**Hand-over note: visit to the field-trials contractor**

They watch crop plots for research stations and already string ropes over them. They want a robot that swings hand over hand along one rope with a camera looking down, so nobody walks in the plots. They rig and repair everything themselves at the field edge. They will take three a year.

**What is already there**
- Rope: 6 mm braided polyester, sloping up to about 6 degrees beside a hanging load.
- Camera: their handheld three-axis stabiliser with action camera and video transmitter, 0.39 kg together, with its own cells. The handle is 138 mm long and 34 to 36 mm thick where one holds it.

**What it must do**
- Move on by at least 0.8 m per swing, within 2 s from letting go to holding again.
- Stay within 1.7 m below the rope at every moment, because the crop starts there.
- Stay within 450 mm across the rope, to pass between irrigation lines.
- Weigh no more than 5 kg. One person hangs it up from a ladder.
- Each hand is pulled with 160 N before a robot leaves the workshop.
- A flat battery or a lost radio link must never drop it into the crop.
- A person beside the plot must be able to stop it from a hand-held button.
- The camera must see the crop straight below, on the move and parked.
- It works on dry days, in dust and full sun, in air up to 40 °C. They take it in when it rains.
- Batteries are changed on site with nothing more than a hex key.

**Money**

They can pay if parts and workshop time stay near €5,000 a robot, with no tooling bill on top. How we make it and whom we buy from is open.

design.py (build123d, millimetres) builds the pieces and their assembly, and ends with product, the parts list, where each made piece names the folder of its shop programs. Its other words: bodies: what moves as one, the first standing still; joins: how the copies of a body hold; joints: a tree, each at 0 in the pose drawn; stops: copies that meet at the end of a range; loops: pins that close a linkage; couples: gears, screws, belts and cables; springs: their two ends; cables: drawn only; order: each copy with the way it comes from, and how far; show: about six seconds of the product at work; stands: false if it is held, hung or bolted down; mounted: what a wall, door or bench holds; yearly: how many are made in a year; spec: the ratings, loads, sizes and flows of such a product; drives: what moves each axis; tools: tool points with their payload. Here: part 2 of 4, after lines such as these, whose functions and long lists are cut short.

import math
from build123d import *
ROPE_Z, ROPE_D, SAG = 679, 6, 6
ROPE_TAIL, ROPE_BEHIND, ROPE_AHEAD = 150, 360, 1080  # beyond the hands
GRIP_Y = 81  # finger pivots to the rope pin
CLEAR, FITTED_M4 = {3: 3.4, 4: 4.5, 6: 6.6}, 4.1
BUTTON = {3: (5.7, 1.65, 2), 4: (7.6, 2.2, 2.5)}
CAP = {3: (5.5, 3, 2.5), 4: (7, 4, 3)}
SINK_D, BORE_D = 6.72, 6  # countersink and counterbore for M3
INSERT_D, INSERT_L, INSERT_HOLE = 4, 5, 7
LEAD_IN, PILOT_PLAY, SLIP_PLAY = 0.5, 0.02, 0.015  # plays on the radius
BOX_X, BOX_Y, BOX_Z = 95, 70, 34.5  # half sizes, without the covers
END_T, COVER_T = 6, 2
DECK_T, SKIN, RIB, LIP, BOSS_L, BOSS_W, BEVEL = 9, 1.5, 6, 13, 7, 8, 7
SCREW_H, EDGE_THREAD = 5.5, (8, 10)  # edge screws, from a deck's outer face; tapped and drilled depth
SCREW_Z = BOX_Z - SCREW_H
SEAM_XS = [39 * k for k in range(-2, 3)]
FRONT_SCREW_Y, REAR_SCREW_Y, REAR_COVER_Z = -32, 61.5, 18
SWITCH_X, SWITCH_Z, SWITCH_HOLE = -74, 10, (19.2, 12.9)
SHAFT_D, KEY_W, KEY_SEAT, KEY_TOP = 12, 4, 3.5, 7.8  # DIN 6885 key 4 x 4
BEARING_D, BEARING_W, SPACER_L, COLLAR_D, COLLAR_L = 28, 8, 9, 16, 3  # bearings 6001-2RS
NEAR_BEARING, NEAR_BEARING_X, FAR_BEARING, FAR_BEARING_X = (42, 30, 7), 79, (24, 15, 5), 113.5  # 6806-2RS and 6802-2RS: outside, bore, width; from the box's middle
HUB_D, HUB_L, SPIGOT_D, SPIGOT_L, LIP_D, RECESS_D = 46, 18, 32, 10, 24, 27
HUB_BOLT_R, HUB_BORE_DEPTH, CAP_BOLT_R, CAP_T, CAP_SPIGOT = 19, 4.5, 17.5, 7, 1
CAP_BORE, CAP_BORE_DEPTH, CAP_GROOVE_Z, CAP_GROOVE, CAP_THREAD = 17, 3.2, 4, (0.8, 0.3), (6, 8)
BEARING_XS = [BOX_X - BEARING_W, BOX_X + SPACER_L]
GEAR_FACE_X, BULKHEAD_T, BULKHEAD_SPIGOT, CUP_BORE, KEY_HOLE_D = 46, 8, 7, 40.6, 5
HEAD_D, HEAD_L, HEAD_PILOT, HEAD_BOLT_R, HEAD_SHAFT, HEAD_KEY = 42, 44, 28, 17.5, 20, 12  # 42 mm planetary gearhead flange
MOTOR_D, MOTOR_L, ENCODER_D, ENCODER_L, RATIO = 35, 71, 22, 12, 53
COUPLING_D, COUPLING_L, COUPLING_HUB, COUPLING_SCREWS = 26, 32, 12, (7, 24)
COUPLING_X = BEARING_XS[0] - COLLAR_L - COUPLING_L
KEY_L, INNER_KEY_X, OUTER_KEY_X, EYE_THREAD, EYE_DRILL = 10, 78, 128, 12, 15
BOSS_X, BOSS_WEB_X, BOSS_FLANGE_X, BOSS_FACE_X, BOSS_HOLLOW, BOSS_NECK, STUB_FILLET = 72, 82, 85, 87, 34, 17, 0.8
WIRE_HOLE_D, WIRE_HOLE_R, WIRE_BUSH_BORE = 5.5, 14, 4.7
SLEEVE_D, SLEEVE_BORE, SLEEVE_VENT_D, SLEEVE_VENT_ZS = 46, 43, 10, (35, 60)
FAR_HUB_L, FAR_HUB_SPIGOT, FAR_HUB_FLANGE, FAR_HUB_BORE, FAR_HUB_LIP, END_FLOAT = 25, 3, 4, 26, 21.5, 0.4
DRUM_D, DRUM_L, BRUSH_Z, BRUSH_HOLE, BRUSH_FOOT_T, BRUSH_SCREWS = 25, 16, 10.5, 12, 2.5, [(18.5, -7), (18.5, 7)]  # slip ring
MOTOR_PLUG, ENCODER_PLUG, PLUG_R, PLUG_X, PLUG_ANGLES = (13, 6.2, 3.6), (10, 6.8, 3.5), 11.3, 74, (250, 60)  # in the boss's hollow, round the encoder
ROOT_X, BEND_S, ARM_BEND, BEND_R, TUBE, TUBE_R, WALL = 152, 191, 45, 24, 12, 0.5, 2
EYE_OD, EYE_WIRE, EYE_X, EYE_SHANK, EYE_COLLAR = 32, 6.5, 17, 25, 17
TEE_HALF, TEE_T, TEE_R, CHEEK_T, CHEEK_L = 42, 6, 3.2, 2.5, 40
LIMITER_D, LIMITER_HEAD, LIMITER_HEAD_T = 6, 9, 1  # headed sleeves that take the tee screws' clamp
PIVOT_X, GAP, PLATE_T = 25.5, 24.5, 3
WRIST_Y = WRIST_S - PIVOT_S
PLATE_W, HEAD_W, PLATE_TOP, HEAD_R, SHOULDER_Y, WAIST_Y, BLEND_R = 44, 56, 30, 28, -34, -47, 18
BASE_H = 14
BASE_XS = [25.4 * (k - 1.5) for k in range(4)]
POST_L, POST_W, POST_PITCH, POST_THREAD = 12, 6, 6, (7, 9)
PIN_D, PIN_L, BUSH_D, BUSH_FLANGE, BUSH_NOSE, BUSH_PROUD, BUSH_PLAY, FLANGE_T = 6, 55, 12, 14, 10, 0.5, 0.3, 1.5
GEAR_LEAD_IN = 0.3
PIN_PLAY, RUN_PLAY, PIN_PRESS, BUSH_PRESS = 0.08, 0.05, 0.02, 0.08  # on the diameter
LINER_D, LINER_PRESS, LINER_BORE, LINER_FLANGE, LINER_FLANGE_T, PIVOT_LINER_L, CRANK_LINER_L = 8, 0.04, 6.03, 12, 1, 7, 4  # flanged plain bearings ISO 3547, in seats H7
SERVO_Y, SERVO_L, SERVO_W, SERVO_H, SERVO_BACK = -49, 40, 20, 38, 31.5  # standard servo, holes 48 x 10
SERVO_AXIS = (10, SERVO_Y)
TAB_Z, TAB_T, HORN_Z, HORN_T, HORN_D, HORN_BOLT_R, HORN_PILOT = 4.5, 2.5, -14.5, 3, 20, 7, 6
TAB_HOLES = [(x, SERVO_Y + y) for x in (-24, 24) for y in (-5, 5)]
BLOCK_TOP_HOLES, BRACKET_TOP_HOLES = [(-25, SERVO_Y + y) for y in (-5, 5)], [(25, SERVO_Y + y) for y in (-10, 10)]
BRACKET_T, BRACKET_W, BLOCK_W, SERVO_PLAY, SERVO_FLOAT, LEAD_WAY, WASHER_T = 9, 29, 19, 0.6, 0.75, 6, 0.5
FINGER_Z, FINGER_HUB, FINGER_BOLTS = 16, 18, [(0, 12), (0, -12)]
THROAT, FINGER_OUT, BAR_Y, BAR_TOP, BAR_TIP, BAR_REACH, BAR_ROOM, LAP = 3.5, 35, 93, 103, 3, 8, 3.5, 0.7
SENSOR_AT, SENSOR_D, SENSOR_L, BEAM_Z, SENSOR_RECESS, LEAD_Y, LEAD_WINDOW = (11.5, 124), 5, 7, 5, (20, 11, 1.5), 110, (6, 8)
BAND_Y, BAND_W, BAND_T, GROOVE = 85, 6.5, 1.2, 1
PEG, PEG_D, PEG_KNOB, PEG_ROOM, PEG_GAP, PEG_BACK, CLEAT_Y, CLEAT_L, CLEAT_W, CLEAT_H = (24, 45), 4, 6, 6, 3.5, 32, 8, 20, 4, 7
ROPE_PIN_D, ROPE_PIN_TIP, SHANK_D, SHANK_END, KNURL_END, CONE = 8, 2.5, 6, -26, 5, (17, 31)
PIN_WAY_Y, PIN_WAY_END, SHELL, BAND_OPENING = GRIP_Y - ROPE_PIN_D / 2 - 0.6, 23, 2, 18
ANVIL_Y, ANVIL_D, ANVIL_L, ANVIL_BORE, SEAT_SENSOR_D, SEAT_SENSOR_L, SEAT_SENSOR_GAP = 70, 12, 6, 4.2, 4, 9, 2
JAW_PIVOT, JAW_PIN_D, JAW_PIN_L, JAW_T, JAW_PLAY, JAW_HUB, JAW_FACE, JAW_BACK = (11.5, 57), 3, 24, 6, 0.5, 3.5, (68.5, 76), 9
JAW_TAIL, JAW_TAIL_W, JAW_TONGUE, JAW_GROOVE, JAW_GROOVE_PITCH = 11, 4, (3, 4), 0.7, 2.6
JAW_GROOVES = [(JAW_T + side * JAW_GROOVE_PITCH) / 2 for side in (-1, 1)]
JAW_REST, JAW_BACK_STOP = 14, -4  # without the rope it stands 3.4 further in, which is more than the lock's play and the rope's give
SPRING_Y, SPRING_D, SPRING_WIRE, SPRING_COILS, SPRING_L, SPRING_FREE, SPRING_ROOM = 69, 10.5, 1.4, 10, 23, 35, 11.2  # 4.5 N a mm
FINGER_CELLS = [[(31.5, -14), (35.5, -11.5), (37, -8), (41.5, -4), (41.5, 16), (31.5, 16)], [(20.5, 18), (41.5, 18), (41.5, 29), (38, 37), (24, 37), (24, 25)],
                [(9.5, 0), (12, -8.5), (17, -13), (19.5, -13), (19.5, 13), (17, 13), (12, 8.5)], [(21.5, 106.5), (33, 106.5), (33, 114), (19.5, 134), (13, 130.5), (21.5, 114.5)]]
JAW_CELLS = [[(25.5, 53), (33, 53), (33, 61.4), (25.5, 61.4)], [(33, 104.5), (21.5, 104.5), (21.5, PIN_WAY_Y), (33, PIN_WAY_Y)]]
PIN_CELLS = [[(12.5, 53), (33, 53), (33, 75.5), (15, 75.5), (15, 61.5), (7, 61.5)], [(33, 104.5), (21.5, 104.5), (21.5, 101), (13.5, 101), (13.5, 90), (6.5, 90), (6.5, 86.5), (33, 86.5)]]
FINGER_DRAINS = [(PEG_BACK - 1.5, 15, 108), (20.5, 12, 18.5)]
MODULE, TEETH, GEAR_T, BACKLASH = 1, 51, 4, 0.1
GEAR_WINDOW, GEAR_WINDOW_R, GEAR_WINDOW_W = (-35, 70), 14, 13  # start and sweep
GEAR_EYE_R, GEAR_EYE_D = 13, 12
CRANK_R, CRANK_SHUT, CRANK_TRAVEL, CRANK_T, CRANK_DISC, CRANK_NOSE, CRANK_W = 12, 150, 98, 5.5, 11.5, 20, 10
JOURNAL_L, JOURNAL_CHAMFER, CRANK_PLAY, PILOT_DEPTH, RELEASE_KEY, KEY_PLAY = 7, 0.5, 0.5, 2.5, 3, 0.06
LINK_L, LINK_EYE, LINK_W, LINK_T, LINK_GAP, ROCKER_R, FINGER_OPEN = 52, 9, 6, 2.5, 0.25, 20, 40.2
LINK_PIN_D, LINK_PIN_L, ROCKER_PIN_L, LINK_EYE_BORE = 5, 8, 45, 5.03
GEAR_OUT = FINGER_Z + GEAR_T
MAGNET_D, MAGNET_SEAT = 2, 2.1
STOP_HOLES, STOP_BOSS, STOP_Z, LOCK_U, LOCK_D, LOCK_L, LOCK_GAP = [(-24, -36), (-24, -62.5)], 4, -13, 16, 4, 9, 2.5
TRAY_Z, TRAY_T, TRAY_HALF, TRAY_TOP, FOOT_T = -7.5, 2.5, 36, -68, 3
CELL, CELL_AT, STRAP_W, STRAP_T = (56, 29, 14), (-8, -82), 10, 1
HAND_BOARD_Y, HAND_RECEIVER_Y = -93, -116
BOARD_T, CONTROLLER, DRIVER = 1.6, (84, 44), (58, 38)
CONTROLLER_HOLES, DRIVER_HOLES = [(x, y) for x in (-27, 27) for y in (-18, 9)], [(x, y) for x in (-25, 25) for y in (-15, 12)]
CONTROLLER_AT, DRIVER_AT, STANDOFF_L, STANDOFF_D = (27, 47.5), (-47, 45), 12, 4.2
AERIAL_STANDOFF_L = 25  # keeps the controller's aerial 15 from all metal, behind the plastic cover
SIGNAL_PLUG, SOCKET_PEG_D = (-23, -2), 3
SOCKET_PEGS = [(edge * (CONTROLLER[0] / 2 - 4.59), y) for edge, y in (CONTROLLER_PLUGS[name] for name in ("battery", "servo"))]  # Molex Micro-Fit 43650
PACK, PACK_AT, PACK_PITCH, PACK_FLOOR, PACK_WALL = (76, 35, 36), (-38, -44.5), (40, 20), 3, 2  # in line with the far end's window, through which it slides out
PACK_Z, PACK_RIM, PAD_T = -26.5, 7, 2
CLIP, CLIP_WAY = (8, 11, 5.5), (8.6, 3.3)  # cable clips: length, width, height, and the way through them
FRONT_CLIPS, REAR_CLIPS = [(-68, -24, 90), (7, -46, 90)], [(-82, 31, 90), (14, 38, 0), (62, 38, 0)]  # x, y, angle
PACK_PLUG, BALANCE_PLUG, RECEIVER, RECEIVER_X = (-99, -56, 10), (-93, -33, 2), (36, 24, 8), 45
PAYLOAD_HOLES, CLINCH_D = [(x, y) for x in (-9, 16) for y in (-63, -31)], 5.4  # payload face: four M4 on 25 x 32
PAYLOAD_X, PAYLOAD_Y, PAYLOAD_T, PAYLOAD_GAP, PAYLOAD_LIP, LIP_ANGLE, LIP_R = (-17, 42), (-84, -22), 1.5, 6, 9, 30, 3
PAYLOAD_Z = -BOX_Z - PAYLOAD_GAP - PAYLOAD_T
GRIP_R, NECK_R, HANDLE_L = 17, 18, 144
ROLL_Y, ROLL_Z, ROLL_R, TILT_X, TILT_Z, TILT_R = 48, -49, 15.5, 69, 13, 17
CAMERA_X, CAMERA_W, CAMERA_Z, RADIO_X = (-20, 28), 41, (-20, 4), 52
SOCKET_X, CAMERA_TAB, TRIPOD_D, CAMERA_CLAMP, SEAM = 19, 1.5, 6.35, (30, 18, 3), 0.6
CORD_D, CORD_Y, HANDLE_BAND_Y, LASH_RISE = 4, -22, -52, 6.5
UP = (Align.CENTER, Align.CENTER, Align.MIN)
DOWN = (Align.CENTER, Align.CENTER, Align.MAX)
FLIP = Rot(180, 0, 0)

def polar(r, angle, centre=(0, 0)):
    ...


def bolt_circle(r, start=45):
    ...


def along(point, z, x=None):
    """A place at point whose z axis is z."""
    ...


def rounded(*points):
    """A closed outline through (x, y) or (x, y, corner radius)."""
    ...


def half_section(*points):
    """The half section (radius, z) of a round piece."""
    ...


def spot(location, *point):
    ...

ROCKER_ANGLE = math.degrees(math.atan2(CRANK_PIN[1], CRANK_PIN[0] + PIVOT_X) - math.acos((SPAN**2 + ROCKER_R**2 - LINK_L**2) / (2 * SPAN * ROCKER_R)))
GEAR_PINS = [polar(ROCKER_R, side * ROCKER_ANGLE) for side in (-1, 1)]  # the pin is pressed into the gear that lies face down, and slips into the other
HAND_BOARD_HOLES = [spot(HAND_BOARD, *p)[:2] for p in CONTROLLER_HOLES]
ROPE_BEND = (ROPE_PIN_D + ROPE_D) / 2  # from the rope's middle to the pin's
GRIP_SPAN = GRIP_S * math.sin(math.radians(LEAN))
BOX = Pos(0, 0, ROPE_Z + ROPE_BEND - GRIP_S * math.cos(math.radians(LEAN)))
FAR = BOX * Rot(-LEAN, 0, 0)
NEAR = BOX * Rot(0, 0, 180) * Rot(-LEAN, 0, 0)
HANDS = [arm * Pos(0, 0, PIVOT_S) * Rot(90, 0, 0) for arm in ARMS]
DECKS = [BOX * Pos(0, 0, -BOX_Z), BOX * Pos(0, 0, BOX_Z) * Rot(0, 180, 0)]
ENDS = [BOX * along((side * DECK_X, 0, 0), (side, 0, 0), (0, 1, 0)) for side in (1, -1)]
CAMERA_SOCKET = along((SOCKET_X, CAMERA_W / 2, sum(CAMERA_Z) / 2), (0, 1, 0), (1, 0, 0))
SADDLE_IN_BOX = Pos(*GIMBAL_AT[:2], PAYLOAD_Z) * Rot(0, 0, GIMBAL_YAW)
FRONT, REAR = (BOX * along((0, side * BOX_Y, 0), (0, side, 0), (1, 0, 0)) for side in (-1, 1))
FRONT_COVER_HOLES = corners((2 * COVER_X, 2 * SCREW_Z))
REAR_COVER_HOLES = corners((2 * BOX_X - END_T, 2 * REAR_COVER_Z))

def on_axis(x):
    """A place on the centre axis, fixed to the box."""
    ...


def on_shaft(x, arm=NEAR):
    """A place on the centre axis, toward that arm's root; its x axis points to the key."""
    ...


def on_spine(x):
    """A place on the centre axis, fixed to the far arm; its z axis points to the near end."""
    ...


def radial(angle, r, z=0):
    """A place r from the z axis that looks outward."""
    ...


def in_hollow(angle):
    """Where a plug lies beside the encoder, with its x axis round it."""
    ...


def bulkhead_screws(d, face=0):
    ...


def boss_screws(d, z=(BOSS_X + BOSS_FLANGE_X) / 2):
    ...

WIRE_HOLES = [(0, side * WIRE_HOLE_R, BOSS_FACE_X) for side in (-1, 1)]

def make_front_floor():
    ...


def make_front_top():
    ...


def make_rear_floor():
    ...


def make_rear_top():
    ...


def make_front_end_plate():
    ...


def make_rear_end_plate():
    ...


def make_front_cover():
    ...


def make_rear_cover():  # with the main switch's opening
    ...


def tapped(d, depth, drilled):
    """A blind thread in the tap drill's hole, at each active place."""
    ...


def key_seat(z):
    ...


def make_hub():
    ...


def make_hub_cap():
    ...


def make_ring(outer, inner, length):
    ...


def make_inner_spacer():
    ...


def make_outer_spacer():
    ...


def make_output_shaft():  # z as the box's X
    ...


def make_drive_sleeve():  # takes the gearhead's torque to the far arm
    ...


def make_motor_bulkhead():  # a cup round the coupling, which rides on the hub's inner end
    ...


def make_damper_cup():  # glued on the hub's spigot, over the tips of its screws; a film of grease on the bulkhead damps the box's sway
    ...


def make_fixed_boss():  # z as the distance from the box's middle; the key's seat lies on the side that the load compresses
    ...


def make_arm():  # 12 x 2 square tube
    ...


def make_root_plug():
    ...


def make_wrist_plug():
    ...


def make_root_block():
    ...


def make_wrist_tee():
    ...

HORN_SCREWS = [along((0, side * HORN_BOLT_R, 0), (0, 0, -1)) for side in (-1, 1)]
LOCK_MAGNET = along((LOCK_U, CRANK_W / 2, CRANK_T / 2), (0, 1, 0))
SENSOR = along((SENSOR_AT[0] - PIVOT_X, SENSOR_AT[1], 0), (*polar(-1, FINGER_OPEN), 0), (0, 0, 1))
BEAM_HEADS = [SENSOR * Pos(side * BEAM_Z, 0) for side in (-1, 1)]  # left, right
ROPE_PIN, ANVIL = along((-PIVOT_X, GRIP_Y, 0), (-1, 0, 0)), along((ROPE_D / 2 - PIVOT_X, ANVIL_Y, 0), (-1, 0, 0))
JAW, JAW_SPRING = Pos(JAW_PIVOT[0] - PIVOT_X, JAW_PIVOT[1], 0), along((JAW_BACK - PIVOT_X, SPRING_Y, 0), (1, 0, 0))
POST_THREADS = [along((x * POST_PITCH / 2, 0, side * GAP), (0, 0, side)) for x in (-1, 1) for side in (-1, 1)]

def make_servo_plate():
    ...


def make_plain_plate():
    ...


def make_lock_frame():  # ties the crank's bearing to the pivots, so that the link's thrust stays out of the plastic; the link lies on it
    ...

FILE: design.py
def make_hand_base():
    with BuildPart() as base:
        Box(2 * PLATE_W, BASE_H, 2 * GAP, align=(Align.CENTER, Align.MIN, Align.CENTER))
        Box(2 * TEE_HALF + 0.6, TEE_T, TUBE + 0.3, align=(Align.CENTER, Align.MIN, Align.CENTER), mode=Mode.SUBTRACT)
        with BuildSketch(Plane.XZ.offset(-BASE_H)):  # pockets between the inserts' bosses
            RectangleRounded(2 * (PLATE_W - SHELL), 2 * (GAP - SHELL), 2)
            Rectangle(2 * PLATE_W, TUBE + 2 * SHELL + 1, mode=Mode.SUBTRACT)
            with Locations([(x, side * GAP) for x in BASE_XS for side in (-1, 1)]):
                RectangleRounded(INSERT_D + 5, 2 * (INSERT_HOLE + SHELL), 2, mode=Mode.SUBTRACT)
        extrude(amount=BASE_H - SHELL, mode=Mode.SUBTRACT)
        with Locations([along((x, BASE_H, 0), (0, 1, 0)) for x in BASE_XS]):
            Hole(LIMITER_D / 2 + 0.1)
        with Locations([(x, BASE_H / 2, side * GAP) for x in BASE_XS for side in (-1, 1)]):
            Hole(INSERT_D / 2, INSERT_HOLE)
    return base.part


def make_hand_tray():  # carries the board on one face and the battery on the other
    foot, half = WRIST_Y + BASE_H, PLATE_W - 1
    with BuildPart() as tray:
        right = [(half, foot), (half, foot + FOOT_T + 2), (TRAY_HALF, foot + 12), (TRAY_HALF, TRAY_TOP, 3)]
        extrude(Pos(0, 0, TRAY_Z) * rounded(*right, *[(-x, *rest) for x, *rest in reversed(right)]), TRAY_T)
        with Locations((0, foot, TRAY_Z)):
            Box(2 * half, FOOT_T, 5 - TRAY_Z, align=(Align.CENTER, Align.MIN, Align.MIN))
        with Locations([(*p, TRAY_Z) for p in HAND_BOARD_HOLES]):
            Cylinder(4, -TRAY_Z, align=UP)
            Hole(INSERT_D / 2)
        with Locations([along((x, foot, 0), (0, 1, 0)) for x in BASE_XS]):
            Hole(LIMITER_D / 2 + 0.1, FOOT_T)
        with Locations([(CELL_AT[0], CELL_AT[1] + side * (CELL[1] / 2 + 1.5), TRAY_Z) for side in (-1, 1)]):  # slots for the strap
            Box(STRAP_W + 2, 3, TRAY_T, align=UP, mode=Mode.SUBTRACT)
    return tray.part


def make_post():
    with BuildPart() as post:
        Box(POST_L, POST_W, 2 * GAP)
        with Locations(POST_THREADS):
            tapped(3, *POST_THREAD)
    return post.part


def make_servo_end(side, width, top_holes):
    """One of the two blocks that are screwed to the servo's tabs."""
    with BuildPart() as block:
        with BuildSketch(Plane.XY.offset(TAB_Z)):
            with Locations((side * (SERVO_L + SERVO_PLAY + BRACKET_T) / 2, SERVO_Y)):
                RectangleRounded(BRACKET_T, width, 1.5)
        extrude(amount=GAP - TAB_Z)
        if side > 0:  # the servo's lead is laid into this notch
            with Locations(((SERVO_L + SERVO_PLAY + BRACKET_T) / 2, SERVO_Y, GAP)):
                Box(BRACKET_T, LEAD_WAY + 2, 9, align=DOWN, mode=Mode.SUBTRACT)
        with Locations([(x, y, TAB_Z) for x, y in TAB_HOLES if x * side > 0] + [(*p, GAP) for p in top_holes]):
            Hole(INSERT_D / 2, INSERT_HOLE)
    return block.part


def make_servo_bracket():
    return make_servo_end(1, BRACKET_W, BRACKET_TOP_HOLES)


def make_servo_block():
    return make_servo_end(-1, BLOCK_W, BLOCK_TOP_HOLES)


def peg_section(up):
    r, top, knob = PEG_D / 2, BAND_W / 2 + 0.5, PEG_KNOB / 2
    return half_section(*[(x, up * z) for x, z in ((0, -top), (r, -top), (r, top), (knob, top + knob - r), (knob, top + 1.5), (0, top + 1.5))])


def finger_blank(cells, beam_head, up):
    """What both fingers share, as the right-hand one about its pivot; the left-hand one is fitted turned over. The peg points up or down."""
    side, middle = PIVOT_X + FINGER_HUB, Pos(-PIVOT_X, 0, 0)
    with BuildPart() as finger:
        with BuildSketch(Plane(middle)):
            add(rounded((side, -8), (side, 30, 8), (FINGER_OUT, 48, 8), (FINGER_OUT, 115, 8), (18.5, 140, 9), (5, 133, 1.5), (19.5, 113, 6), (19.5, BAR_TOP, 2), (THROAT, BAR_TOP),
                        (THROAT, 60, 20), (22, 38, 8), (22, 26, 6), (12, 10), (PIVOT_X, -8)))
            with Locations((PIVOT_X, 0)):
                Circle(FINGER_HUB)
        extrude(amount=FINGER_Z, both=True)
        with BuildSketch(Plane(middle * Pos(0, 0, LAP))):  # half-thickness bar that laps the other finger's; its underside slopes, to turn the rope inward
            add(rounded((THROAT, BAR_Y), (THROAT, BAR_TOP), (-BAR_REACH, BAR_TOP), (-BAR_REACH, BAR_TOP - BAR_TIP)))
        extrude(amount=FINGER_Z - LAP)
        with Locations(middle):
            with Locations((BAR_REACH + BAR_ROOM, BAR_Y - LAP, LAP)):
                Box(BAR_REACH + BAR_ROOM, 12, FINGER_Z + LAP, align=(Align.MAX, Align.MIN, Align.MAX), mode=Mode.SUBTRACT)
            with Locations((THROAT, BAND_Y - 0.3, 0)):  # groove for the tip band
                Box(2 * GROOVE, BAR_Y - BAND_Y, 2 * FINGER_Z, align=(Align.CENTER, Align.MIN, Align.CENTER), mode=Mode.SUBTRACT)
            with Locations((FINGER_OUT, LEAD_Y, 0)):  # window for the sensor's lead
                Box(3 * SHELL, *LEAD_WINDOW, mode=Mode.SUBTRACT)
        with Locations(SENSOR):  # recess round the beam's head
            Box(*SENSOR_RECESS[:2], 2 * SENSOR_RECESS[2], mode=Mode.SUBTRACT)
        with Locations(beam_head):
            Hole(SENSOR_D / 2 + 0.1, SENSOR_L)
        with BuildSketch(Plane.YZ.offset(PEG_BACK - PIVOT_X)):  # gabled pocket; the closing band slips over its peg's free end
            with Locations((PEG[1], 0)):
                floor = -up * (BAND_W / 2 + 0.5)
                eaves = up * PEG_GAP - floor
                add(rounded((-PEG_ROOM, floor), (-PEG_ROOM, eaves), (0, eaves + up * PEG_ROOM), (PEG_ROOM, eaves), (PEG_ROOM, floor)))
        extrude(amount=-PEG_BACK, mode=Mode.SUBTRACT)
        with Locations(middle * Pos(*PEG)):
            add(revolve(peg_section(up), mode=Mode.PRIVATE))
        with BuildSketch(Plane(middle)):  # cells under the skin
            add([rounded(*cell) for cell in FINGER_CELLS + cells])
        extrude(amount=FINGER_Z - SHELL, both=True, mode=Mode.SUBTRACT)
        for x, y0, y1 in FINGER_DRAINS:  # they drain into the band's pocket
            with Locations(middle * Pos(x, y0)):
                Box(3, y1 - y0, 4, align=(Align.CENTER, Align.MIN, Align.CENTER), mode=Mode.SUBTRACT)
        with BuildSketch(Plane.YZ.offset(FINGER_HUB)):  # cleat
            with Locations((CLEAT_Y, 0)):
                SlotOverall(CLEAT_L, CLEAT_W)
        extrude(amount=CLEAT_H)
        Hole(PIN_D / 2 + 0.2)
        with Locations(polar(ROCKER_R, 180 - ROCKER_ANGLE)):  # way for the link's pin from gear to gear
            Hole(LINK_PIN_D / 2 + 0.6)
        with Locations(FINGER_BOLTS):
            Hole(FITTED_M4 / 2)
    return finger.part


def make_finger():
    """The right-hand finger carries the jaw and its spring, and takes in the rope pin's nose."""
    middle, room, slot, mouth = Pos(-PIVOT_X, 0, 0), SPRING_ROOM / 2, (JAW_T + JAW_PLAY) / 2, JAW_PIVOT[0] + SHELL
    on_tail = lambda angle, x, y: spot(Pos(*JAW_PIVOT) * Rot(0, 0, angle), x, y, 0)[:2]
    floor = on_tail(JAW_BACK_STOP, JAW_TAIL - JAW_TAIL_W / 2, JAW_TAIL_W / 2 - JAW_HUB)[1] - JAW_TAIL_W / 2
    stop = [on_tail(JAW_REST, x, JAW_TAIL_W - JAW_HUB) for x in (JAW_TAIL + 1, JAW_TAIL / 2)]
    with BuildPart() as finger:
        add(finger_blank(JAW_CELLS, BEAM_HEADS[1], 1))
        for y0, y1, end in ((SPRING_Y - room, SPRING_Y + room, JAW_BACK + SPRING_L), (PIN_WAY_Y, BAR_Y - LAP, PIN_WAY_END)):  # gabled rooms of the spring and the rope pin
            with BuildSketch(Plane.YZ.offset(-PIVOT_X)):
                add(rounded((y0, -room), (y1, -room), (y1, slot), ((y0 + y1) / 2, slot + (y1 - y0) / 2), (y0, slot)))
            extrude(amount=end, mode=Mode.SUBTRACT)
        with BuildSketch(Plane(middle)):  # slot for the jaw, with a stop each way for its tail
            ledge = SPRING_Y - room - 1.6
            add(rounded((0, floor), (stop[0][0], floor), *stop, (stop[1][0], ledge), (mouth, ledge), (mouth, GRIP_Y), (0, GRIP_Y)))
        extrude(amount=slot, both=True, mode=Mode.SUBTRACT)
        with BuildSketch(Plane.XZ.offset(-floor)):  # the roof slopes at the mouth, to print without support
            add(middle * Pos(0, slot) * rounded((0, 0), (mouth, 0), (0, mouth)))
        extrude(amount=floor - BAR_Y + LAP, mode=Mode.SUBTRACT)
        with Locations(JAW * Pos(0, 0, FINGER_Z)):
            Hole((JAW_PIN_D + RUN_PLAY) / 2, JAW_PIN_L)
        with Locations(JAW):  # a notch, so that the hole leaves no feather edge in the slope
            Box(JAW_PIVOT[0], JAW_PIN_D + RUN_PLAY, slot + JAW_PIN_D + SHELL, align=(Align.MAX, Align.CENTER, Align.MIN), mode=Mode.SUBTRACT)
    return finger.part


def make_pin_finger():
    """The left-hand finger carries the rope pin, and under it the anvil with the sensor that sees the rope in its seat."""
    with BuildPart() as finger:
        add(finger_blank(PIN_CELLS, BEAM_HEADS[0], -1))
        with Locations((THROAT - PIVOT_X, GRIP_Y, 0)):  # the tip band's groove runs on to the pin
            Box(2 * GROOVE, BAND_Y - GRIP_Y, 2 * FINGER_Z, align=(Align.CENTER, Align.MIN, Align.CENTER), mode=Mode.SUBTRACT)
        with Locations(ROPE_PIN):
            Cylinder(SHANK_D / 2, -SHANK_END, align=DOWN, mode=Mode.SUBTRACT)
        with Locations(ANVIL):  # with the way for the sensor's lead
            Cylinder(ANVIL_D / 2 + 0.1, ANVIL_L, align=DOWN, mode=Mode.SUBTRACT)
            Cylinder(SEAT_SENSOR_D / 2 + 0.5, SEAT_SENSOR_GAP + SEAT_SENSOR_L + SHELL, align=DOWN, mode=Mode.SUBTRACT)
            Cylinder(1.5, FINGER_OUT, align=DOWN, mode=Mode.SUBTRACT)
    return finger.part


def rope_pin_section():
    c, r, shank, tip = LEAD_IN, ROPE_PIN_D / 2, (SHANK_D - RUN_PLAY) / 2, ROPE_PIN_TIP / 2
    return half_section((0, SHANK_END), (shank - c, SHANK_END), (shank, SHANK_END + c), (shank, -THROAT), (r, -THROAT), (r, CONE[0]), (tip, CONE[1], 1), (0, CONE[1]))


def make_rope_pin():  # knurled across the throat; its coned nose rakes the rope in from 95 mm out
    with BuildPart() as pin:
        revolve(rope_pin_section())
    return pin.part


def anvil_section():
    r, bore = ANVIL_D / 2, ANVIL_BORE / 2
    return half_section((bore, -ANVIL_L), (r, -ANVIL_L), (r, -1), (r - 1, 0), (bore + 0.3, 0), (bore, -0.3))


def make_anvil():  # keeps the rope off the plastic
    with BuildPart() as anvil:
        revolve(anvil_section())
    return anvil.part


def jaw_outline():
    """About its pin, as it stands on the rope: a ramp that leads the rope in, the face, a tongue in the spring, and the tail."""
    face, back, (knee, top), axis = ROPE_D / 2 - JAW_PIVOT[0], JAW_BACK - JAW_PIVOT[0], (y - JAW_PIVOT[1] for y in JAW_FACE), SPRING_Y - JAW_PIVOT[1]
    tip, half, tail = back + JAW_TONGUE[0], JAW_TONGUE[1] / 2, JAW_TAIL_W - JAW_HUB
    return rounded((face, top, 0.8), (face, knee, 3), (-2.5, -JAW_HUB, 3), (JAW_TAIL, -JAW_HUB, 1.9), (JAW_TAIL, tail, 1.9), (JAW_HUB, tail, 1), (JAW_HUB - 1, JAW_HUB, 2), (back, axis - SPRING_ROOM / 2 - 1, 1),
                   (back, axis - half), (tip, axis - half, 0.8), (tip, axis + half, 0.8), (back, axis + half), (back, top, 0.8))


def make_jaw():
    face = ROPE_D / 2 - JAW_PIVOT[0]
    with BuildPart() as jaw:
        extrude(jaw_outline(), JAW_T)
        with BuildSketch(Plane.XZ):  # grooves across the rope's lay
            with Locations([(face, z) for z in JAW_GROOVES]):
                RegularPolygon(JAW_GROOVE, 4)
        extrude(amount=JAW_PIVOT[1] - JAW_FACE[1], mode=Mode.SUBTRACT)
        Hole((JAW_PIN_D + RUN_PLAY) / 2)
    return jaw.part


def make_jaw_spring():
    return make_ring(SPRING_D, SPRING_D - 2 * SPRING_WIRE, SPRING_L)


def gear_outline():
    pitch, pressure = MODULE * TEETH / 2, math.radians(20)
    base, root, tip = pitch * math.cos(pressure), pitch - 1.25 * MODULE, pitch + MODULE
    involute = lambda r: math.tan(math.acos(base / r)) - math.acos(base / r)
    half = lambda r: math.degrees((math.pi * MODULE / 2 - BACKLASH) / (2 * pitch) + involute(pitch) - involute(r))
    step, edges = 360 / TEETH, []
    for a in (k * step for k in range(TEETH)):
        rise, fall = ([polar(r, a + side * half(r)) for r in (root, pitch, tip)] for side in (-1, 1))
        edges += [Edge.make_three_point_arc(*rise), Edge.make_line(rise[2], fall[2]), Edge.make_three_point_arc(*fall[::-1]), Edge.make_line(fall[0], polar(root, a + step - half(root)))]
    return Face(Wire(edges))


def gear_windows():
    with BuildSketch() as windows:
        SlotArc(Edge.make_circle(GEAR_WINDOW_R, start_angle=GEAR_WINDOW[0], end_angle=sum(GEAR_WINDOW)), GEAR_WINDOW_W)
        with Locations((-GEAR_EYE_R, 0)):
            Circle(GEAR_EYE_D / 2)
    return windows.sketch


def make_finger_gear():
    with BuildPart() as gear:
        extrude(gear_outline(), GEAR_T)
        extrude(gear_windows(), GEAR_T, both=True, mode=Mode.SUBTRACT)
        with Locations(FLIP):
            CounterSinkHole((PIN_D - PIN_PRESS) / 2, PIN_D / 2 + GEAR_LEAD_IN, counter_sink_angle=90)
        with Locations(FINGER_BOLTS[0]):
            Hole(FITTED_M4 / 2)
        with Locations(FINGER_BOLTS[1]):  # thread for the opposite gear's bolt
            Hole(4 / 2)
        for at, d in zip(GEAR_PINS, (LINK_PIN_D - PIN_PRESS, LINK_EYE_BORE)):  # seats of the link's pin
            with Locations(at):
                Hole(d / 2)
    return gear.part


def bush_section():
    """z = 0 is the plate's inner face; the flange and what runs in the bush keep it there."""
    seat, bore, nose, top = (BUSH_D + BUSH_PRESS) / 2, (PIN_D + PIN_PLAY) / 2, GEAR_OUT + BUSH_PLAY - GAP, PLATE_T + BUSH_PROUD
    return half_section((bore + LEAD_IN, nose), (BUSH_NOSE / 2, nose), (BUSH_NOSE / 2, -FLANGE_T), (BUSH_FLANGE / 2, -FLANGE_T), (BUSH_FLANGE / 2, 0), (seat, 0), (seat, top - LEAD_IN),
                        (seat - LEAD_IN, top), (bore, top), (bore, nose + LEAD_IN))


def make_bush():
    with BuildPart() as bush:
        revolve(bush_section())
    return bush.part


def crank_outline():
    with BuildSketch() as outline:
        Circle(CRANK_DISC)
        with Locations((CRANK_NOSE / 2, 0)):
            RectangleRounded(CRANK_NOSE, CRANK_W, 1.5)
        fillet(outline.vertices().filter_by_position(Axis.X, 0, CRANK_DISC), 2.2)
    return outline.sketch


def make_crank():
    with BuildPart() as crank:
        extrude(crank_outline(), CRANK_T)
        Cylinder((PIN_D - RUN_PLAY) / 2, JOURNAL_L, align=DOWN)
        chamfer(crank.edges().sort_by(Axis.Z)[0], JOURNAL_CHAMFER)
        with Locations((0, 0, CRANK_T)):
            Hole(HORN_PILOT / 2, PILOT_DEPTH)
        with BuildSketch():  # a hex key through the plain plate opens a hand that has no power
            RegularPolygon((RELEASE_KEY + KEY_PLAY) / 2, 6, major_radius=False)
        extrude(amount=JOURNAL_L, both=True, mode=Mode.SUBTRACT)
        with Locations((CRANK_R, 0)):
            Hole((LINK_PIN_D - PIN_PRESS) / 2)
        with Locations(HORN_SCREWS):
            CounterSinkHole(CLEAR[3] / 2, SINK_D / 2, counter_sink_angle=90)
        with Locations(LOCK_MAGNET):
            Hole(MAGNET_SEAT / 2, MAGNET_D)
    return crank.part


def make_link():  # bronze, on steel pins; it pushes with 420 N in a swing and 530 N at the proof load
    eyes = [(0, 0), (LINK_L, 0)]
    with BuildPart() as link:
        with BuildSketch() as outline:
            Rectangle(LINK_L, LINK_W, align=(Align.MIN, Align.CENTER))
            with Locations(eyes):
                Circle(LINK_EYE / 2)
            fillet(outline.vertices().filter_by_position(Axis.X, 1, LINK_L - 1).filter_by(lambda v: abs(v.Y) > 1), LINK_W)
        extrude(amount=LINK_T)
        with Locations(eyes):
            Hole(LINK_EYE_BORE / 2)
    return link.part


def make_stop_block():  # the crank rests on it 6 degrees past dead centre
    crank = Pos(*SERVO_AXIS, 0) * Rot(0, 0, CRANK_SHUT)
    with BuildPart() as block:
        with BuildSketch(Plane.XY.offset(-GAP)):
            with Locations([(STOP_HOLES[0][0], (STOP_HOLES[0][1] + STOP_HOLES[1][1]) / 2)]):
                SlotCenterToCenter(math.dist(*STOP_HOLES), 2 * STOP_BOSS, rotation=90)
            with Locations(crank * Pos(CRANK_R, CRANK_W / 2)):
                RectangleRounded(23, 9, 1.5, align=(Align.MIN, Align.MIN))
        extrude(amount=GAP + STOP_Z)
        with Locations([(*p, -GAP) for p in STOP_HOLES]):
            Hole(INSERT_D / 2, INSERT_HOLE)
        with Locations(crank * along((LOCK_U, CRANK_W / 2, HORN_Z - CRANK_T / 2), (0, -1, 0))):
            Hole(LOCK_D / 2 + 0.1, LOCK_L)  # the switch is glued where it trips only past dead centre
    return block.part


def make_board(size, holes, pegs=()):
    with BuildPart() as board:
        with BuildSketch():
            RectangleRounded(*size, 2)
        extrude(amount=BOARD_T)
        with Locations(holes):
            Hole(1.6)
        for peg in pegs:
            with Locations(peg):
                Hole(SOCKET_PEG_D / 2)
    return board.part


def make_controller_board():
    return make_board(CONTROLLER, CONTROLLER_HOLES, SOCKET_PEGS)


def make_driver_board():
    return make_board(DRIVER, DRIVER_HOLES)


# ======== Bought units
def make_gearhead_case():
    """z = 0 is the mounting face."""
    r = HEAD_D / 2
    with BuildPart() as case:
        revolve(half_section((6.1, 2), (HEAD_PILOT / 2 - 0.02, 2), (HEAD_PILOT / 2 - 0.02, 0), (r, 0), (r, -HEAD_L), (3, -HEAD_L), (3, 4 - HEAD_L), (18, 4 - HEAD_L), (18, -16), (6.1, -16)))
        with Locations(bolt_circle(HEAD_BOLT_R, 0)):
            Hole(3 / 2, 8)
    return case.part


def make_gearhead_output():
    r = SHAFT_D / 2 - 0.015
    with BuildPart() as output:
        revolve(half_section((0, -34), (17.5, -34), (17.5, -16.2), (r, -16.2), (r, HEAD_SHAFT - LEAD_IN), (r - LEAD_IN, HEAD_SHAFT), (0, HEAD_SHAFT)))
        extrude(key_seat(HEAD_KEY), KEY_W)
    return output.part


def make_motor_case():
    r = MOTOR_D / 2
    with BuildPart() as case:
        revolve(half_section((2.05, 0), (r, 0), (r, -MOTOR_L, 1), (2.05, -MOTOR_L), (2.05, 10 - MOTOR_L), (14, 10 - MOTOR_L), (14, -6), (2.05, -6)))
    return case.part


def make_motor_rotor():
    with BuildPart() as rotor:
        revolve(half_section((0, 9.7), (2, 9.7), (2, -6.3), (13.5, -6.3), (13.5, -52), (5, -52), (5, 10.3 - MOTOR_L), (2, 10.3 - MOTOR_L), (2, -MOTOR_L - 8), (0, -MOTOR_L - 8)))
    return rotor.part


def make_encoder():
    with BuildPart() as encoder:
        Cylinder(ENCODER_D / 2, ENCODER_L, align=DOWN)
        Hole(2.2, 9)
    return encoder.part


def make_coupling():
    """Two keyed hubs and the sliding disc between them, as one piece"""
    c, r, bore, disc = LEAD_IN, COUPLING_D / 2, SHAFT_D / 2, (COUPLING_HUB, COUPLING_L - COUPLING_HUB)
    with BuildPart() as coupling:
        revolve(half_section((bore + c, 0), (r, 0), (r, disc[0]), (r - c, disc[0]), (r - c, disc[1]), (r, disc[1]), (r, COUPLING_L), (bore + c, COUPLING_L), (bore, COUPLING_L - c),
                             (bore, disc[1]), (bore + 1, disc[1]), (bore + 1, disc[0]), (bore, disc[0]), (bore, c)))
        Box(KEY_TOP, KEY_W, COUPLING_L, align=(Align.MIN, Align.CENTER, Align.MIN), mode=Mode.SUBTRACT)
        with Locations([radial(-90, r, z) for z in COUPLING_SCREWS]):
            Hole(4 / 2, r)
    return coupling.part


def make_slip_ring_brushes():
    """In the far hub's frame."""
    base = SPIGOT_D / 2 + 0.3
    with BuildPart() as brushes:
        with Locations((base, 0, FAR_HUB_FLANGE)):
            Box(6, 20, BRUSH_FOOT_T, align=(Align.MIN, Align.CENTER, Align.MIN))
            Box(4, 7, BRUSH_HOLE + 1, align=(Align.MIN, Align.CENTER, Align.MIN))
        with Locations((DRUM_D / 2, 0, BRUSH_Z)):
            Box(base - DRUM_D / 2, 4, BRUSH_HOLE - 1.5, align=(Align.MIN, Align.CENTER, Align.CENTER))
        with Locations(BRUSH_SCREWS):
            Hole(3.2 / 2)
    return brushes.part


def make_servo_case():
    top = SERVO_BACK - SERVO_H
    with BuildPart() as case:
        with BuildSketch(Plane.XY.offset(top)):
            with Locations((0, SERVO_Y)):
                RectangleRounded(SERVO_L, SERVO_W, 1.5)
        extrude(amount=SERVO_H)
        with Locations((0, SERVO_Y, TAB_Z)):
            Box(54, SERVO_W - 1, TAB_T, align=DOWN)
        with Locations((*SERVO_AXIS, top)):
            Cylinder(6.5, 1.5, align=DOWN)
            Hole(3.05, 8)
        with Locations(TAB_HOLES):
            Hole(CLEAR[3] / 2, 10)
    return case.part


def make_servo_horn():
    top = SERVO_BACK - SERVO_H
    with BuildPart() as horn:
        revolve(half_section((0, top + 7.8), (3, top + 7.8), (3, top - 1.7), (4.5, top - 1.7), (4.5, HORN_Z + HORN_T), (HORN_D / 2, HORN_Z + HORN_T), (HORN_D / 2, HORN_Z), (2.9, HORN_Z), (2.9, HORN_Z - 2), (0, HORN_Z - 2)))
        with Locations((0, -HORN_BOLT_R), (0, HORN_BOLT_R)):
            Hole(3 / 2)
    return horn.part


def make_block(size, r):
    """A battery pack, a pad or a plug."""
    with BuildPart() as block:
        Box(*size, align=UP)
        fillet(block.edges().filter_by(Axis.X), r)
    return block.part

def make_strap(width, height):
    """A hook-and-loop strap round a stack of that section, across x."""
    with BuildPart() as strap:
        with BuildSketch(Plane.YZ):
            RectangleRounded(width + 2 * STRAP_T, height + 2 * STRAP_T, STRAP_T)
            Rectangle(width, height, mode=Mode.SUBTRACT)
        extrude(amount=STRAP_W / 2, both=True)
    return strap.part


def make_cable_clip():
    with BuildPart() as clip:
        Box(*CLIP, align=UP)
        with Locations((0, 0, CLIP[2] / 2)):
            Box(CLIP[0], *CLIP_WAY, mode=Mode.SUBTRACT)
        with Locations((0, CLIP_WAY[0] / 2, CLIP[2] / 2)):  # the leads snap in under the tongue
            Box(CLIP[0], 0.8, CLIP[2], align=(Align.CENTER, Align.MAX, Align.MIN), mode=Mode.SUBTRACT)
    return clip.part


def make_liner(length):
    """A flanged plain bearing; z = 0 is the flange's seat."""
    r, bore, flange = (LINER_D + LINER_PRESS) / 2, LINER_BORE / 2, LINER_FLANGE / 2
    end = LINER_FLANGE_T - length
    with BuildPart() as liner:
        revolve(half_section((bore, end), (r - 0.3, end), (r, end + 0.5), (r, 0), (flange, 0), (flange, LINER_FLANGE_T), (bore, LINER_FLANGE_T, 0.6)))
    return liner.part


def make_tip_band():
    width = FINGER_OUT - THROAT - GROOVE
    with BuildPart() as band:
        with BuildSketch(Plane.XZ):
            with Locations((FINGER_OUT - width / 2 - PIVOT_X, 0)):
                RectangleRounded(width + 2 * BAND_T, 2 * (FINGER_Z + BAND_T), BAND_T)
                Rectangle(width, 2 * FINGER_Z, mode=Mode.SUBTRACT)
            with Locations((THROAT - PIVOT_X, 0)):  # its ends are glued into the groove, either side of the rope pin's way
                Rectangle(2 * THROAT, BAND_OPENING, mode=Mode.SUBTRACT)
        extrude(amount=-BAND_W)
    return band.part


def make_closing_band():
    with BuildPart() as band:
        with BuildSketch():
            SlotCenterToCenter(2 * PEG[0], PEG_D + 2 * BAND_T)
            SlotCenterToCenter(2 * PEG[0], PEG_D, mode=Mode.SUBTRACT)
        extrude(amount=BAND_W / 2, both=True)
    return band.part


def make_band_winding():
    with BuildPart() as winding:
        with BuildSketch(Plane.YZ):
            SlotOverall(CLEAT_L + 11, CLEAT_W + 11)
        extrude(amount=CLEAT_H)
        fillet(winding.edges().group_by(Axis.X)[-1], 4)
        with BuildSketch(Plane.YZ):
            SlotOverall(CLEAT_L, CLEAT_W)
        extrude(amount=CLEAT_H, mode=Mode.SUBTRACT)
    return winding.part


def make_eye_bolt():
    with BuildPart() as bolt:
        revolve(half_section((0, -EYE_SHANK), (2.4, -EYE_SHANK), (3, 0.6 - EYE_SHANK), (3, 0), (EYE_COLLAR / 2, 0), (EYE_COLLAR / 2, 2), (2.5, 5), (0, 5)))
        with Locations(Pos(0, 0, EYE_X) * Rot(90, 0, 0)):
            Torus((EYE_OD - EYE_WIRE) / 2, EYE_WIRE / 2)
    return bolt.part


def on_rope(side, length):
    """Y and Z of the rope, so far beyond the hand on that side."""
    y, z = polar(length, SAG, (GRIP_SPAN + ROPE_BEND * math.tan(math.radians(SAG / 2)), 0))
    return side * y, z


def make_rope():
    with BuildPart() as rope:
        with BuildLine(Plane.YZ) as path:
            FilletPolyline(on_rope(-1, ROPE_TAIL), on_rope(-1, 0), on_rope(1, 0), on_rope(1, ROPE_TAIL), radius=ROPE_BEND)
        with BuildSketch(Plane(path.wire() @ 0, z_dir=path.wire() % 0)):
            Circle(ROPE_D / 2)
        sweep(path=path.line)
    return rope.part


def handle_section():
    return rounded((0, -HANDLE_L), (14, -HANDLE_L, 3), (15, -123), (14.5, -123), (14.5, -122), (15.3, -122), (GRIP_R, -90), (GRIP_R, -46), (NECK_R, -42), (NECK_R, -15), (16.5, -13), (16.5, -6.2), (0, -6.2))


def seam(place, r):
    """The vee between two shells of a round housing, about the place's z axis."""
    add(place * revolve(half_section((r - SEAM, 0), (r + SEAM, -2 * SEAM), (r + SEAM, 2 * SEAM)), mode=Mode.PRIVATE), mode=Mode.SUBTRACT)


def make_gimbal_handle():
    with BuildPart() as handle:
        revolve(handle_section(), Axis.Y)
        with Locations(along((0, -HANDLE_L, 0), (0, -1, 0))):  # 1/4-20 tripod socket, in the dished end of the cells' cap
            CounterBoreHole(TRIPOD_D / 2, 10, SEAM, 7)
        seam(along((0, 8 - HANDLE_L, 0), (0, 1, 0)), 14.4)
        with Locations([along((NECK_R - 1, y, 0), (1, 0, 0)) for y in (-37, -29)]):  # buttons
            Cylinder(2.8, 2, align=UP)
        with Locations(along((0, -6.2, 0), (0, 1, 0))):  # pan shaft
            Cylinder(3, 7, align=UP)
    return handle.part


def make_gimbal_pan_arm():
    low = ROLL_Z - 7
    with BuildPart() as arm:
        revolve(rounded((3.05, -6), (16.5, -6), (16.5, 4, 2), (0, 4), (0, 1), (3.05, 1)), Axis.Y)
        extrude(Plane.YZ * rounded((-5, -10), (-5, low, 13), (ROLL_Y, low), (ROLL_Y, low + 6), (2, low + 6, 7), (2, -10)), 7, both=True)
        with Locations((0, ROLL_Y, 0)):
            add(revolve(half_section((0, low), (ROLL_R, low, 1.5), (ROLL_R, ROLL_Z - 0.2), (3, ROLL_Z - 0.2), (3, ROLL_Z + 8), (0, ROLL_Z + 8)), mode=Mode.PRIVATE))
    return arm.part


def make_gimbal_roll_arm():
    top, outer = ROLL_Z + 14, TILT_X + 9
    with BuildPart() as arm:
        revolve(half_section((3.05, ROLL_Z), (ROLL_R - SEAM, ROLL_Z), (ROLL_R, ROLL_Z + SEAM), (ROLL_R, top, 1), (0, top), (0, ROLL_Z + 8.2), (3.05, ROLL_Z + 8.2)))
        seam(Pos(0, 0, top - 2.5), ROLL_R)  # the roll motor's lid
        extrude(Plane.XZ * rounded((10, top - 0.5), (outer - 8, top - 0.5, 9), (outer - 8, TILT_Z), (outer - 1, TILT_Z), (outer - 1, top - 7.5, 16), (10, top - 7.5)), 7, both=True)
        with Locations(along((TILT_X + 0.2, 0, TILT_Z), (1, 0, 0))):
            add(revolve(half_section((0, 0), (TILT_R - SEAM, 0), (TILT_R, SEAM), (TILT_R, 9, 1.5), (0, 9)), mode=Mode.PRIVATE))
            Cylinder(3, 8, align=DOWN)
        with Locations((42, 0, top - 0.5)):  # thumb screw of the balance slide
            Cylinder(5, 2, align=UP)
        with Locations((42, 0, top + 1.5)):
            Cylinder(8.5, 4, align=UP)
    return arm.part


def make_gimbal_cradle():
    low, high = CAMERA_Z
    with BuildPart() as cradle:
        revolve(rounded((TILT_X, 3.05), (TILT_X, TILT_R - SEAM), (TILT_X - SEAM, TILT_R), (TILT_X - 13, TILT_R, 1), (TILT_X - 13, 12), (RADIO_X + 0.5, 9), (RADIO_X + 0.5, 0), (TILT_X - 8, 0), (TILT_X - 8, 3.05)), Axis.X)
        with Locations((CAMERA_X[1], 0, low)):  # shelf
            Box(TILT_X - 2 - CAMERA_X[1], 26, 6, align=(Align.MIN, Align.CENTER, Align.MIN))
        with BuildSketch(Plane.YZ.offset(CAMERA_X[1])):  # clip round the camera
            with Locations((0, (low + high) / 2)):
                RectangleRounded(CAMERA_W + 3, high - low + 3, 4)
        extrude(amount=2, both=True)
        with BuildSketch(Plane.YZ.offset(CAMERA_X[1])):
            with Locations((0, (low + high) / 2)):
                RectangleRounded(CAMERA_W, high - low, 3)
        extrude(amount=-2, mode=Mode.SUBTRACT)
        with BuildSketch(Plane.XY.offset(high)):  # clamp bar on the camera's back
            with Locations((CAMERA_X[1], 0)):
                RectangleRounded(*CAMERA_CLAMP[:2], 2, align=(Align.MAX, Align.CENTER))
        extrude(amount=CAMERA_CLAMP[2])
        with Locations(CAMERA_SOCKET):  # tab for the camera's screw
            Box(2 * (CAMERA_X[1] - SOCKET_X), 16, CAMERA_TAB, align=UP)
            Hole(3.3, CAMERA_TAB)
    return cradle.part


def make_camera():
    low, high = CAMERA_Z
    with BuildPart() as camera:
        with BuildSketch(Plane.YZ.offset(CAMERA_X[0])):
            with Locations((0, (low + high) / 2)):
                RectangleRounded(CAMERA_W, high - low, 3)
        extrude(amount=CAMERA_X[1] - CAMERA_X[0])
        fillet(camera.edges().group_by(Axis.X)[0], 2)
        revolve(half_section((0, low), (12, low), (12, low - 8, 1.5), (9, low - 8), (8, low - 6.5), (0, low - 7.5)))
        with Locations(CAMERA_SOCKET):  # 1/4-20 tripod socket
            Hole(TRIPOD_D / 2, 6)
    return camera.part


def make_camera_screw():
    with BuildPart() as screw:
        revolve(half_section((0, -6), (TRIPOD_D / 2, -6), (TRIPOD_D / 2, 0), (6, 0), (6, 2, 1), (0, 2)))
        with Locations((0, 0, 2)):
            Box(12, 1.2, 1, align=DOWN, mode=Mode.SUBTRACT)
    return screw.part


def make_lashing(r, width, thick):
    """A cord or band round the handle and over the saddle."""
    with BuildPart() as lashing:
        with BuildLine(Plane.XZ) as path:
            r += thick / 2
            a = CenterArc((0, 0), r, 180, 180)
            b = CenterArc((0, LASH_RISE), r, 0, 180)
            Line(a @ 1, b @ 0)
            Line(b @ 1, a @ 0)
        with BuildSketch(Plane((r, 0, 0), z_dir=(0, 0, 1))):
            Circle(width / 2) if width == thick else Rectangle(thick, width)
        sweep(path=path.line)
    return lashing.part


def make_knot():
    with BuildPart() as knot:
        Torus(2.4, CORD_D / 2)
    return knot.part


def make_rocker_switch():
    with BuildPart() as switch:
        Box(19, 12.7, 11, align=DOWN)
        Box(7.8, 4.8, 17, align=DOWN)
        Box(21, 15, 2, align=UP)
        extrude(Plane.XZ * rounded((-8, 2), (8, 2), (8, 5), (-8, 3)), 5, both=True)
    return switch.part


# ======== Standard parts. Screws without a nylon-insert nut get thread locker.
def make_screw(d, length, kind="button"):
    across, high, key = (CAP if kind == "cap" else BUTTON)[d]
    r, c = d / 2, 0.12 * d
    head, top = {
        "button": ([(r, 0), (across / 2, 0), (across / 2, 0.25), (across * 0.4, high * 0.6), (across * 0.23, high), (0, high)], high),
        "cap": ([(r, 0), (across / 2, 0), (across / 2, high - 0.3), (across / 2 - 0.3, high), (0, high)], high),
        "sunk": ([(r, r - SINK_D / 2), (SINK_D / 2, 0), (0, 0)], 0),
        "set": ([(r, 0), (0, 0)], 0),
    }[kind]
    with BuildPart() as screw:
        revolve(half_section((0, -length), (r - c, -length), (r, c - length), *head))
        with BuildSketch(Plane.XY.offset(top)):
            RegularPolygon((2 if kind == "set" else key) / 2, 6, major_radius=False)
        extrude(amount=-0.4 * d, mode=Mode.SUBTRACT)
    return screw.part


def make_tee_sleeve():
    r, head, length = LIMITER_D / 2, LIMITER_HEAD / 2, BASE_H - TEE_T + FOOT_T
    with BuildPart() as sleeve:
        revolve(half_section((1.6, -length), (r - 0.3, -length), (r, 0.3 - length), (r, 0), (head, 0), (head, LIMITER_HEAD_T), (1.6, LIMITER_HEAD_T)))
    return sleeve.part


def make_outer_ring(outside, bore, width, race):
    """With the balls, and the seals, which lie below the faces."""
    r, lip, seal = outside / 2, outside / 2 - (outside - bore) / 8, 0.3
    with BuildPart() as ring:
        revolve(half_section((race / 2, seal), (lip, seal), (lip, 0), (r, 0), (r, width), (lip, width), (lip, width - seal), (race / 2, width - seal)))
    return ring.part


def bearing_rings(outside, bore, width, land, race):
    """The outer ring from the diameter race, and the inner ring to the diameter land."""
    return make_outer_ring(outside, bore, width, race), make_ring(land, bore, width)


def make_nut(d, flats, hexagon, collar=0):
    """With a collar, a nylon-insert nut."""
    with BuildPart() as nut:
        with BuildSketch():
            RegularPolygon(flats / 2, 6, major_radius=False)
        extrude(amount=hexagon)
        if collar:
            revolve(half_section((0, hexagon), (flats * 0.47, hexagon), (flats * 0.4, hexagon + collar), (0, hexagon + collar)))
        Hole(d / 2)
    return nut.part


def make_clinch_nut():
    with BuildPart() as nut:
        revolve(half_section((2, -0.9), (CLINCH_D / 2, -0.9), (CLINCH_D / 2, 0), (3.95, 0), (3.95, 2), (2, 2)))
    return nut.part


def make_dowel(d, length):
    """Also a magnet or a potted sensor."""
    with BuildPart() as dowel:
        Cylinder(d / 2, length, align=UP)
        chamfer(dowel.edges().filter_by(GeomType.CIRCLE), d / 10)
    return dowel.part


def make_key():
    with BuildPart() as key:
        extrude(key_seat(0), KEY_W)
    return key.part


def make_insert():
    with BuildPart() as insert:
        Cylinder(INSERT_D / 2, INSERT_L, align=DOWN)
        Hole(3 / 2)
    return insert.part


if __name__ == "__main__":
    front_end, rear_end, arm, block, tee = make_front_end_plate(), make_rear_end_plate(), make_arm(), make_root_block(), make_wrist_tee()
    root_plug, wrist_plug, inner_spacer = make_root_plug(), make_wrist_plug(), make_inner_spacer()
    servo_plate, plain_plate, base, tray, post = make_servo_plate(), make_plain_plate(), make_hand_base(), make_hand_tray(), make_post()
    bracket, servo_block, finger, pin_finger, pin, rope_pin = make_servo_bracket(), make_servo_block(), make_finger(), make_pin_finger(), make_dowel(PIN_D, PIN_L), make_rope_pin()
    gear, bush, crank, link, stop = make_finger_gear(), make_bush(), make_crank(), make_link(), make_stop_block()
    controller, servo, horn, eye, key, knot = make_controller_board(), make_servo_case(), make_servo_horn(), make_eye_bolt(), make_key(), make_knot()
    outer_ring, inner_ring = bearing_rings(BEARING_D, SHAFT_D, BEARING_W, 17.1, 17.7)
    near_rings, far_rings = bearing_rings(*NEAR_BEARING, 33.8, 34.4), bearing_rings(*FAR_BEARING, 17.9, 18.5)
    m3 = {length: make_screw(3, length) for length in (6, 8, 10, 12, 18)}
    m4 = {length: make_screw(4, length) for length in (12, 25, 30, 40)}
    cap3 = {length: make_screw(3, length, "cap") for length in (8, 12, 20)}
    sunk3 = {length: make_screw(3, length, "sunk") for length in (8, 12)}
    grub, long_grub, washer = make_screw(4, 5, "set"), make_screw(4, 8, "set"), make_ring(7, 3.2, WASHER_T)
    nut4, insert, clinch, magnet = make_nut(4, 7, 3.2, 1.8), make_insert(), make_clinch_nut(), make_dowel(MAGNET_D, MAGNET_D)
    short_standoff, standoff, long_standoff = (make_ring(STANDOFF_D, 3, length) for length in (BOX_Z + PACK_Z, STANDOFF_L, AERIAL_STANDOFF_L))
    spacer, tee_sleeve, link_pin, rocker_pin = make_ring(8, 4.3, PAYLOAD_GAP), make_tee_sleeve(), make_dowel(LINK_PIN_D, LINK_PIN_L), make_dowel(LINK_PIN_D, ROCKER_PIN_L)
    rope_sensor, seat_sensor, lock_switch = make_dowel(SENSOR_D, SENSOR_L), make_dowel(SEAT_SENSOR_D, SEAT_SENSOR_L), make_dowel(LOCK_D, LOCK_L)
    lock_frame, pivot_bush, crank_bush, receiver, clip = make_lock_frame(), make_liner(PIVOT_LINER_L), make_liner(CRANK_LINER_L), make_block(RECEIVER, 1), make_cable_clip()
    anvil, jaw, jaw_spring, jaw_pin = make_anvil(), make_jaw(), make_jaw_spring(), make_dowel(JAW_PIN_D, JAW_PIN_L)
    cell, cell_strap, yellow_plug, white_plug = make_block(CELL, 3), make_strap(CELL[1], CELL[2] + TRAY_T), make_block((10, 5, 20), 1), make_block((9, 5, 12), 0.5)
    tip_band, closing_band, winding, wire_bush = make_tip_band(), make_closing_band(), make_band_winding(), make_ring(WIRE_HOLE_D - RUN_PLAY, WIRE_BUSH_BORE, BOSS_FACE_X - BOSS_WEB_X)
    payload, saddle, pack = BOX * Pos(0, 0, PAYLOAD_Z), BOX * SADDLE_IN_BOX, BOX * Pos(*PACK_AT, PACK_Z)
    hub, far_hub, coupling, motor = on_axis(BOX_X), ENDS[1] * Pos(0, 0, END_T), on_shaft(COUPLING_X), on_spine(GEAR_FACE_X - HEAD_L)
    sides = (Pos(0, 0, GAP), Pos(0, 0, -GAP) * FLIP)

    assembly = Compound(children=[
        Pos(0, 0, ROPE_Z) * make_rope(),  # Rope-1
        DECKS[0] * make_front_floor(),  # Front floor-1
        DECKS[0] * make_rear_floor(),  # Rear floor-1
        DECKS[1] * make_front_top(),  # Front top-1
        DECKS[1] * make_rear_top(),  # Rear top-1
        *[deck * along((x, -RIB, SCREW_H), (0, -1, 0)) * cap3[12] for deck in DECKS for x in SEAM_XS],  # Seam screw
        *[end * front_end for end in ENDS],  # Front end plate
        *[end * rear_end for end in ENDS],  # Rear end plate
        *[end * Pos(FRONT_SCREW_Y, z, END_T) * m3[12] for end in ENDS for z in (-SCREW_Z, SCREW_Z)],  # End screw
        *[end * Pos(REAR_SCREW_Y, z, END_T) * sunk3[12] for end in ENDS for z in (-SCREW_Z, SCREW_Z)],  # Flush end screw
        FRONT * make_front_cover(),  # Front cover-1
        REAR * make_rear_cover(),  # Rear cover-1
        *[face * Pos(*p, COVER_T) * m3[8] for face, holes in ((FRONT, FRONT_COVER_HOLES), (REAR, REAR_COVER_HOLES)) for p in holes],  # Cover screw
        REAR * Pos(SWITCH_X, -SWITCH_Z, COVER_T) * make_rocker_switch(),  # Main switch-1
        *[place * receiver for place in (*(hand * Pos(0, HAND_RECEIVER_Y, -GAP) for hand in HANDS), FRONT * Pos(RECEIVER_X, 0, -RECEIVER[2]))],  # Stop receiver
        *[DECKS[0] * Pos(x, y, SKIN) * Rot(0, 0, angle) * clip for x, y, angle in FRONT_CLIPS + REAR_CLIPS],  # Cable clip
        hub * make_hub(),  # Hub-1
        hub * Pos(0, 0, HUB_L) * make_hub_cap(),  # Hub cap-1
        *[hub * Pos(*p, HUB_L - HUB_BORE_DEPTH) * cap3[20] for p in bolt_circle(HUB_BOLT_R)],  # Hub screw
        *[hub * Pos(*p, HUB_L + CAP_T - CAP_BORE_DEPTH) * cap3[8] for p in bolt_circle(CAP_BOLT_R, 0)],  # Cap screw
        *[hub * radial(90 * k, BEARING_D / 2 - 0.05 + 8, SPACER_L / 2) * long_grub for k in range(4)],  # Hub set screw
        *[on_axis(x) * outer_ring for x in BEARING_XS],  # Bearing outer ring
        *[on_axis(x) * inner_ring for x in BEARING_XS],  # Bearing inner ring
        ENDS[0] * FLIP * make_damper_cup(),  # Damper cup-1
        hub * make_outer_spacer(),  # Outer spacer-1
        *[on_axis(x + BEARING_W) * inner_spacer for x in BEARING_XS],  # Inner spacer
        on_shaft(0) * make_output_shaft(),  # Output shaft-1
        *[on_shaft(x, a) * key for x, a in ((OUTER_KEY_X, FAR), (OUTER_KEY_X, NEAR), (INNER_KEY_X, NEAR))],  # Key
        coupling * make_coupling(),  # Coupling-1
        *[coupling * radial(-90, SHAFT_D / 2 + 4.985, z) * grub for z in COUPLING_SCREWS],  # Coupling screw
        on_spine(-BOSS_FLANGE_X) * make_drive_sleeve(),  # Drive sleeve-1
        on_spine(GEAR_FACE_X) * make_motor_bulkhead(),  # Motor bulkhead-1
        *[on_spine(GEAR_FACE_X) * place * m3[8] for place in bulkhead_screws(SLEEVE_D)],  # Bulkhead screw
        *[on_spine(GEAR_FACE_X) * Pos(*p, BULKHEAD_T) * cap3[12] for p in bolt_circle(HEAD_BOLT_R, 0)],  # Gearhead screw
        on_spine(GEAR_FACE_X) * make_gearhead_case(),  # Gearhead case-1
        on_shaft(GEAR_FACE_X) * make_gearhead_output(),  # Gearhead output-1
        motor * make_motor_case(),  # Motor case-1
        motor * make_motor_rotor(),  # Motor rotor-1
        motor * Pos(0, 0, -MOTOR_L) * make_encoder(),  # Encoder-1
        in_hollow(PLUG_ANGLES[0]) * make_block(MOTOR_PLUG, 0.8),  # Motor plug-1
        in_hollow(PLUG_ANGLES[1]) * make_block(ENCODER_PLUG, 0.3),  # Encoder plug-1
        on_spine(NEAR_BEARING_X) * near_rings[0],  # Near bearing outer ring-1
        on_axis(NEAR_BEARING_X) * near_rings[1],  # Near bearing inner ring-1
        on_shaft(0, FAR) * make_fixed_boss(),  # Fixed boss-1
        *[on_shaft(0, FAR) * place * m3[6] for place in boss_screws(SLEEVE_D)],  # Boss screw
        *[on_shaft(0, FAR) * Pos(*p) * FLIP * wire_bush for p in WIRE_HOLES],  # Wire bush
        on_shaft(FAR_BEARING_X, FAR) * far_rings[0],  # Far bearing outer ring-1
        on_shaft(FAR_BEARING_X, FAR) * far_rings[1],  # Far bearing inner ring-1
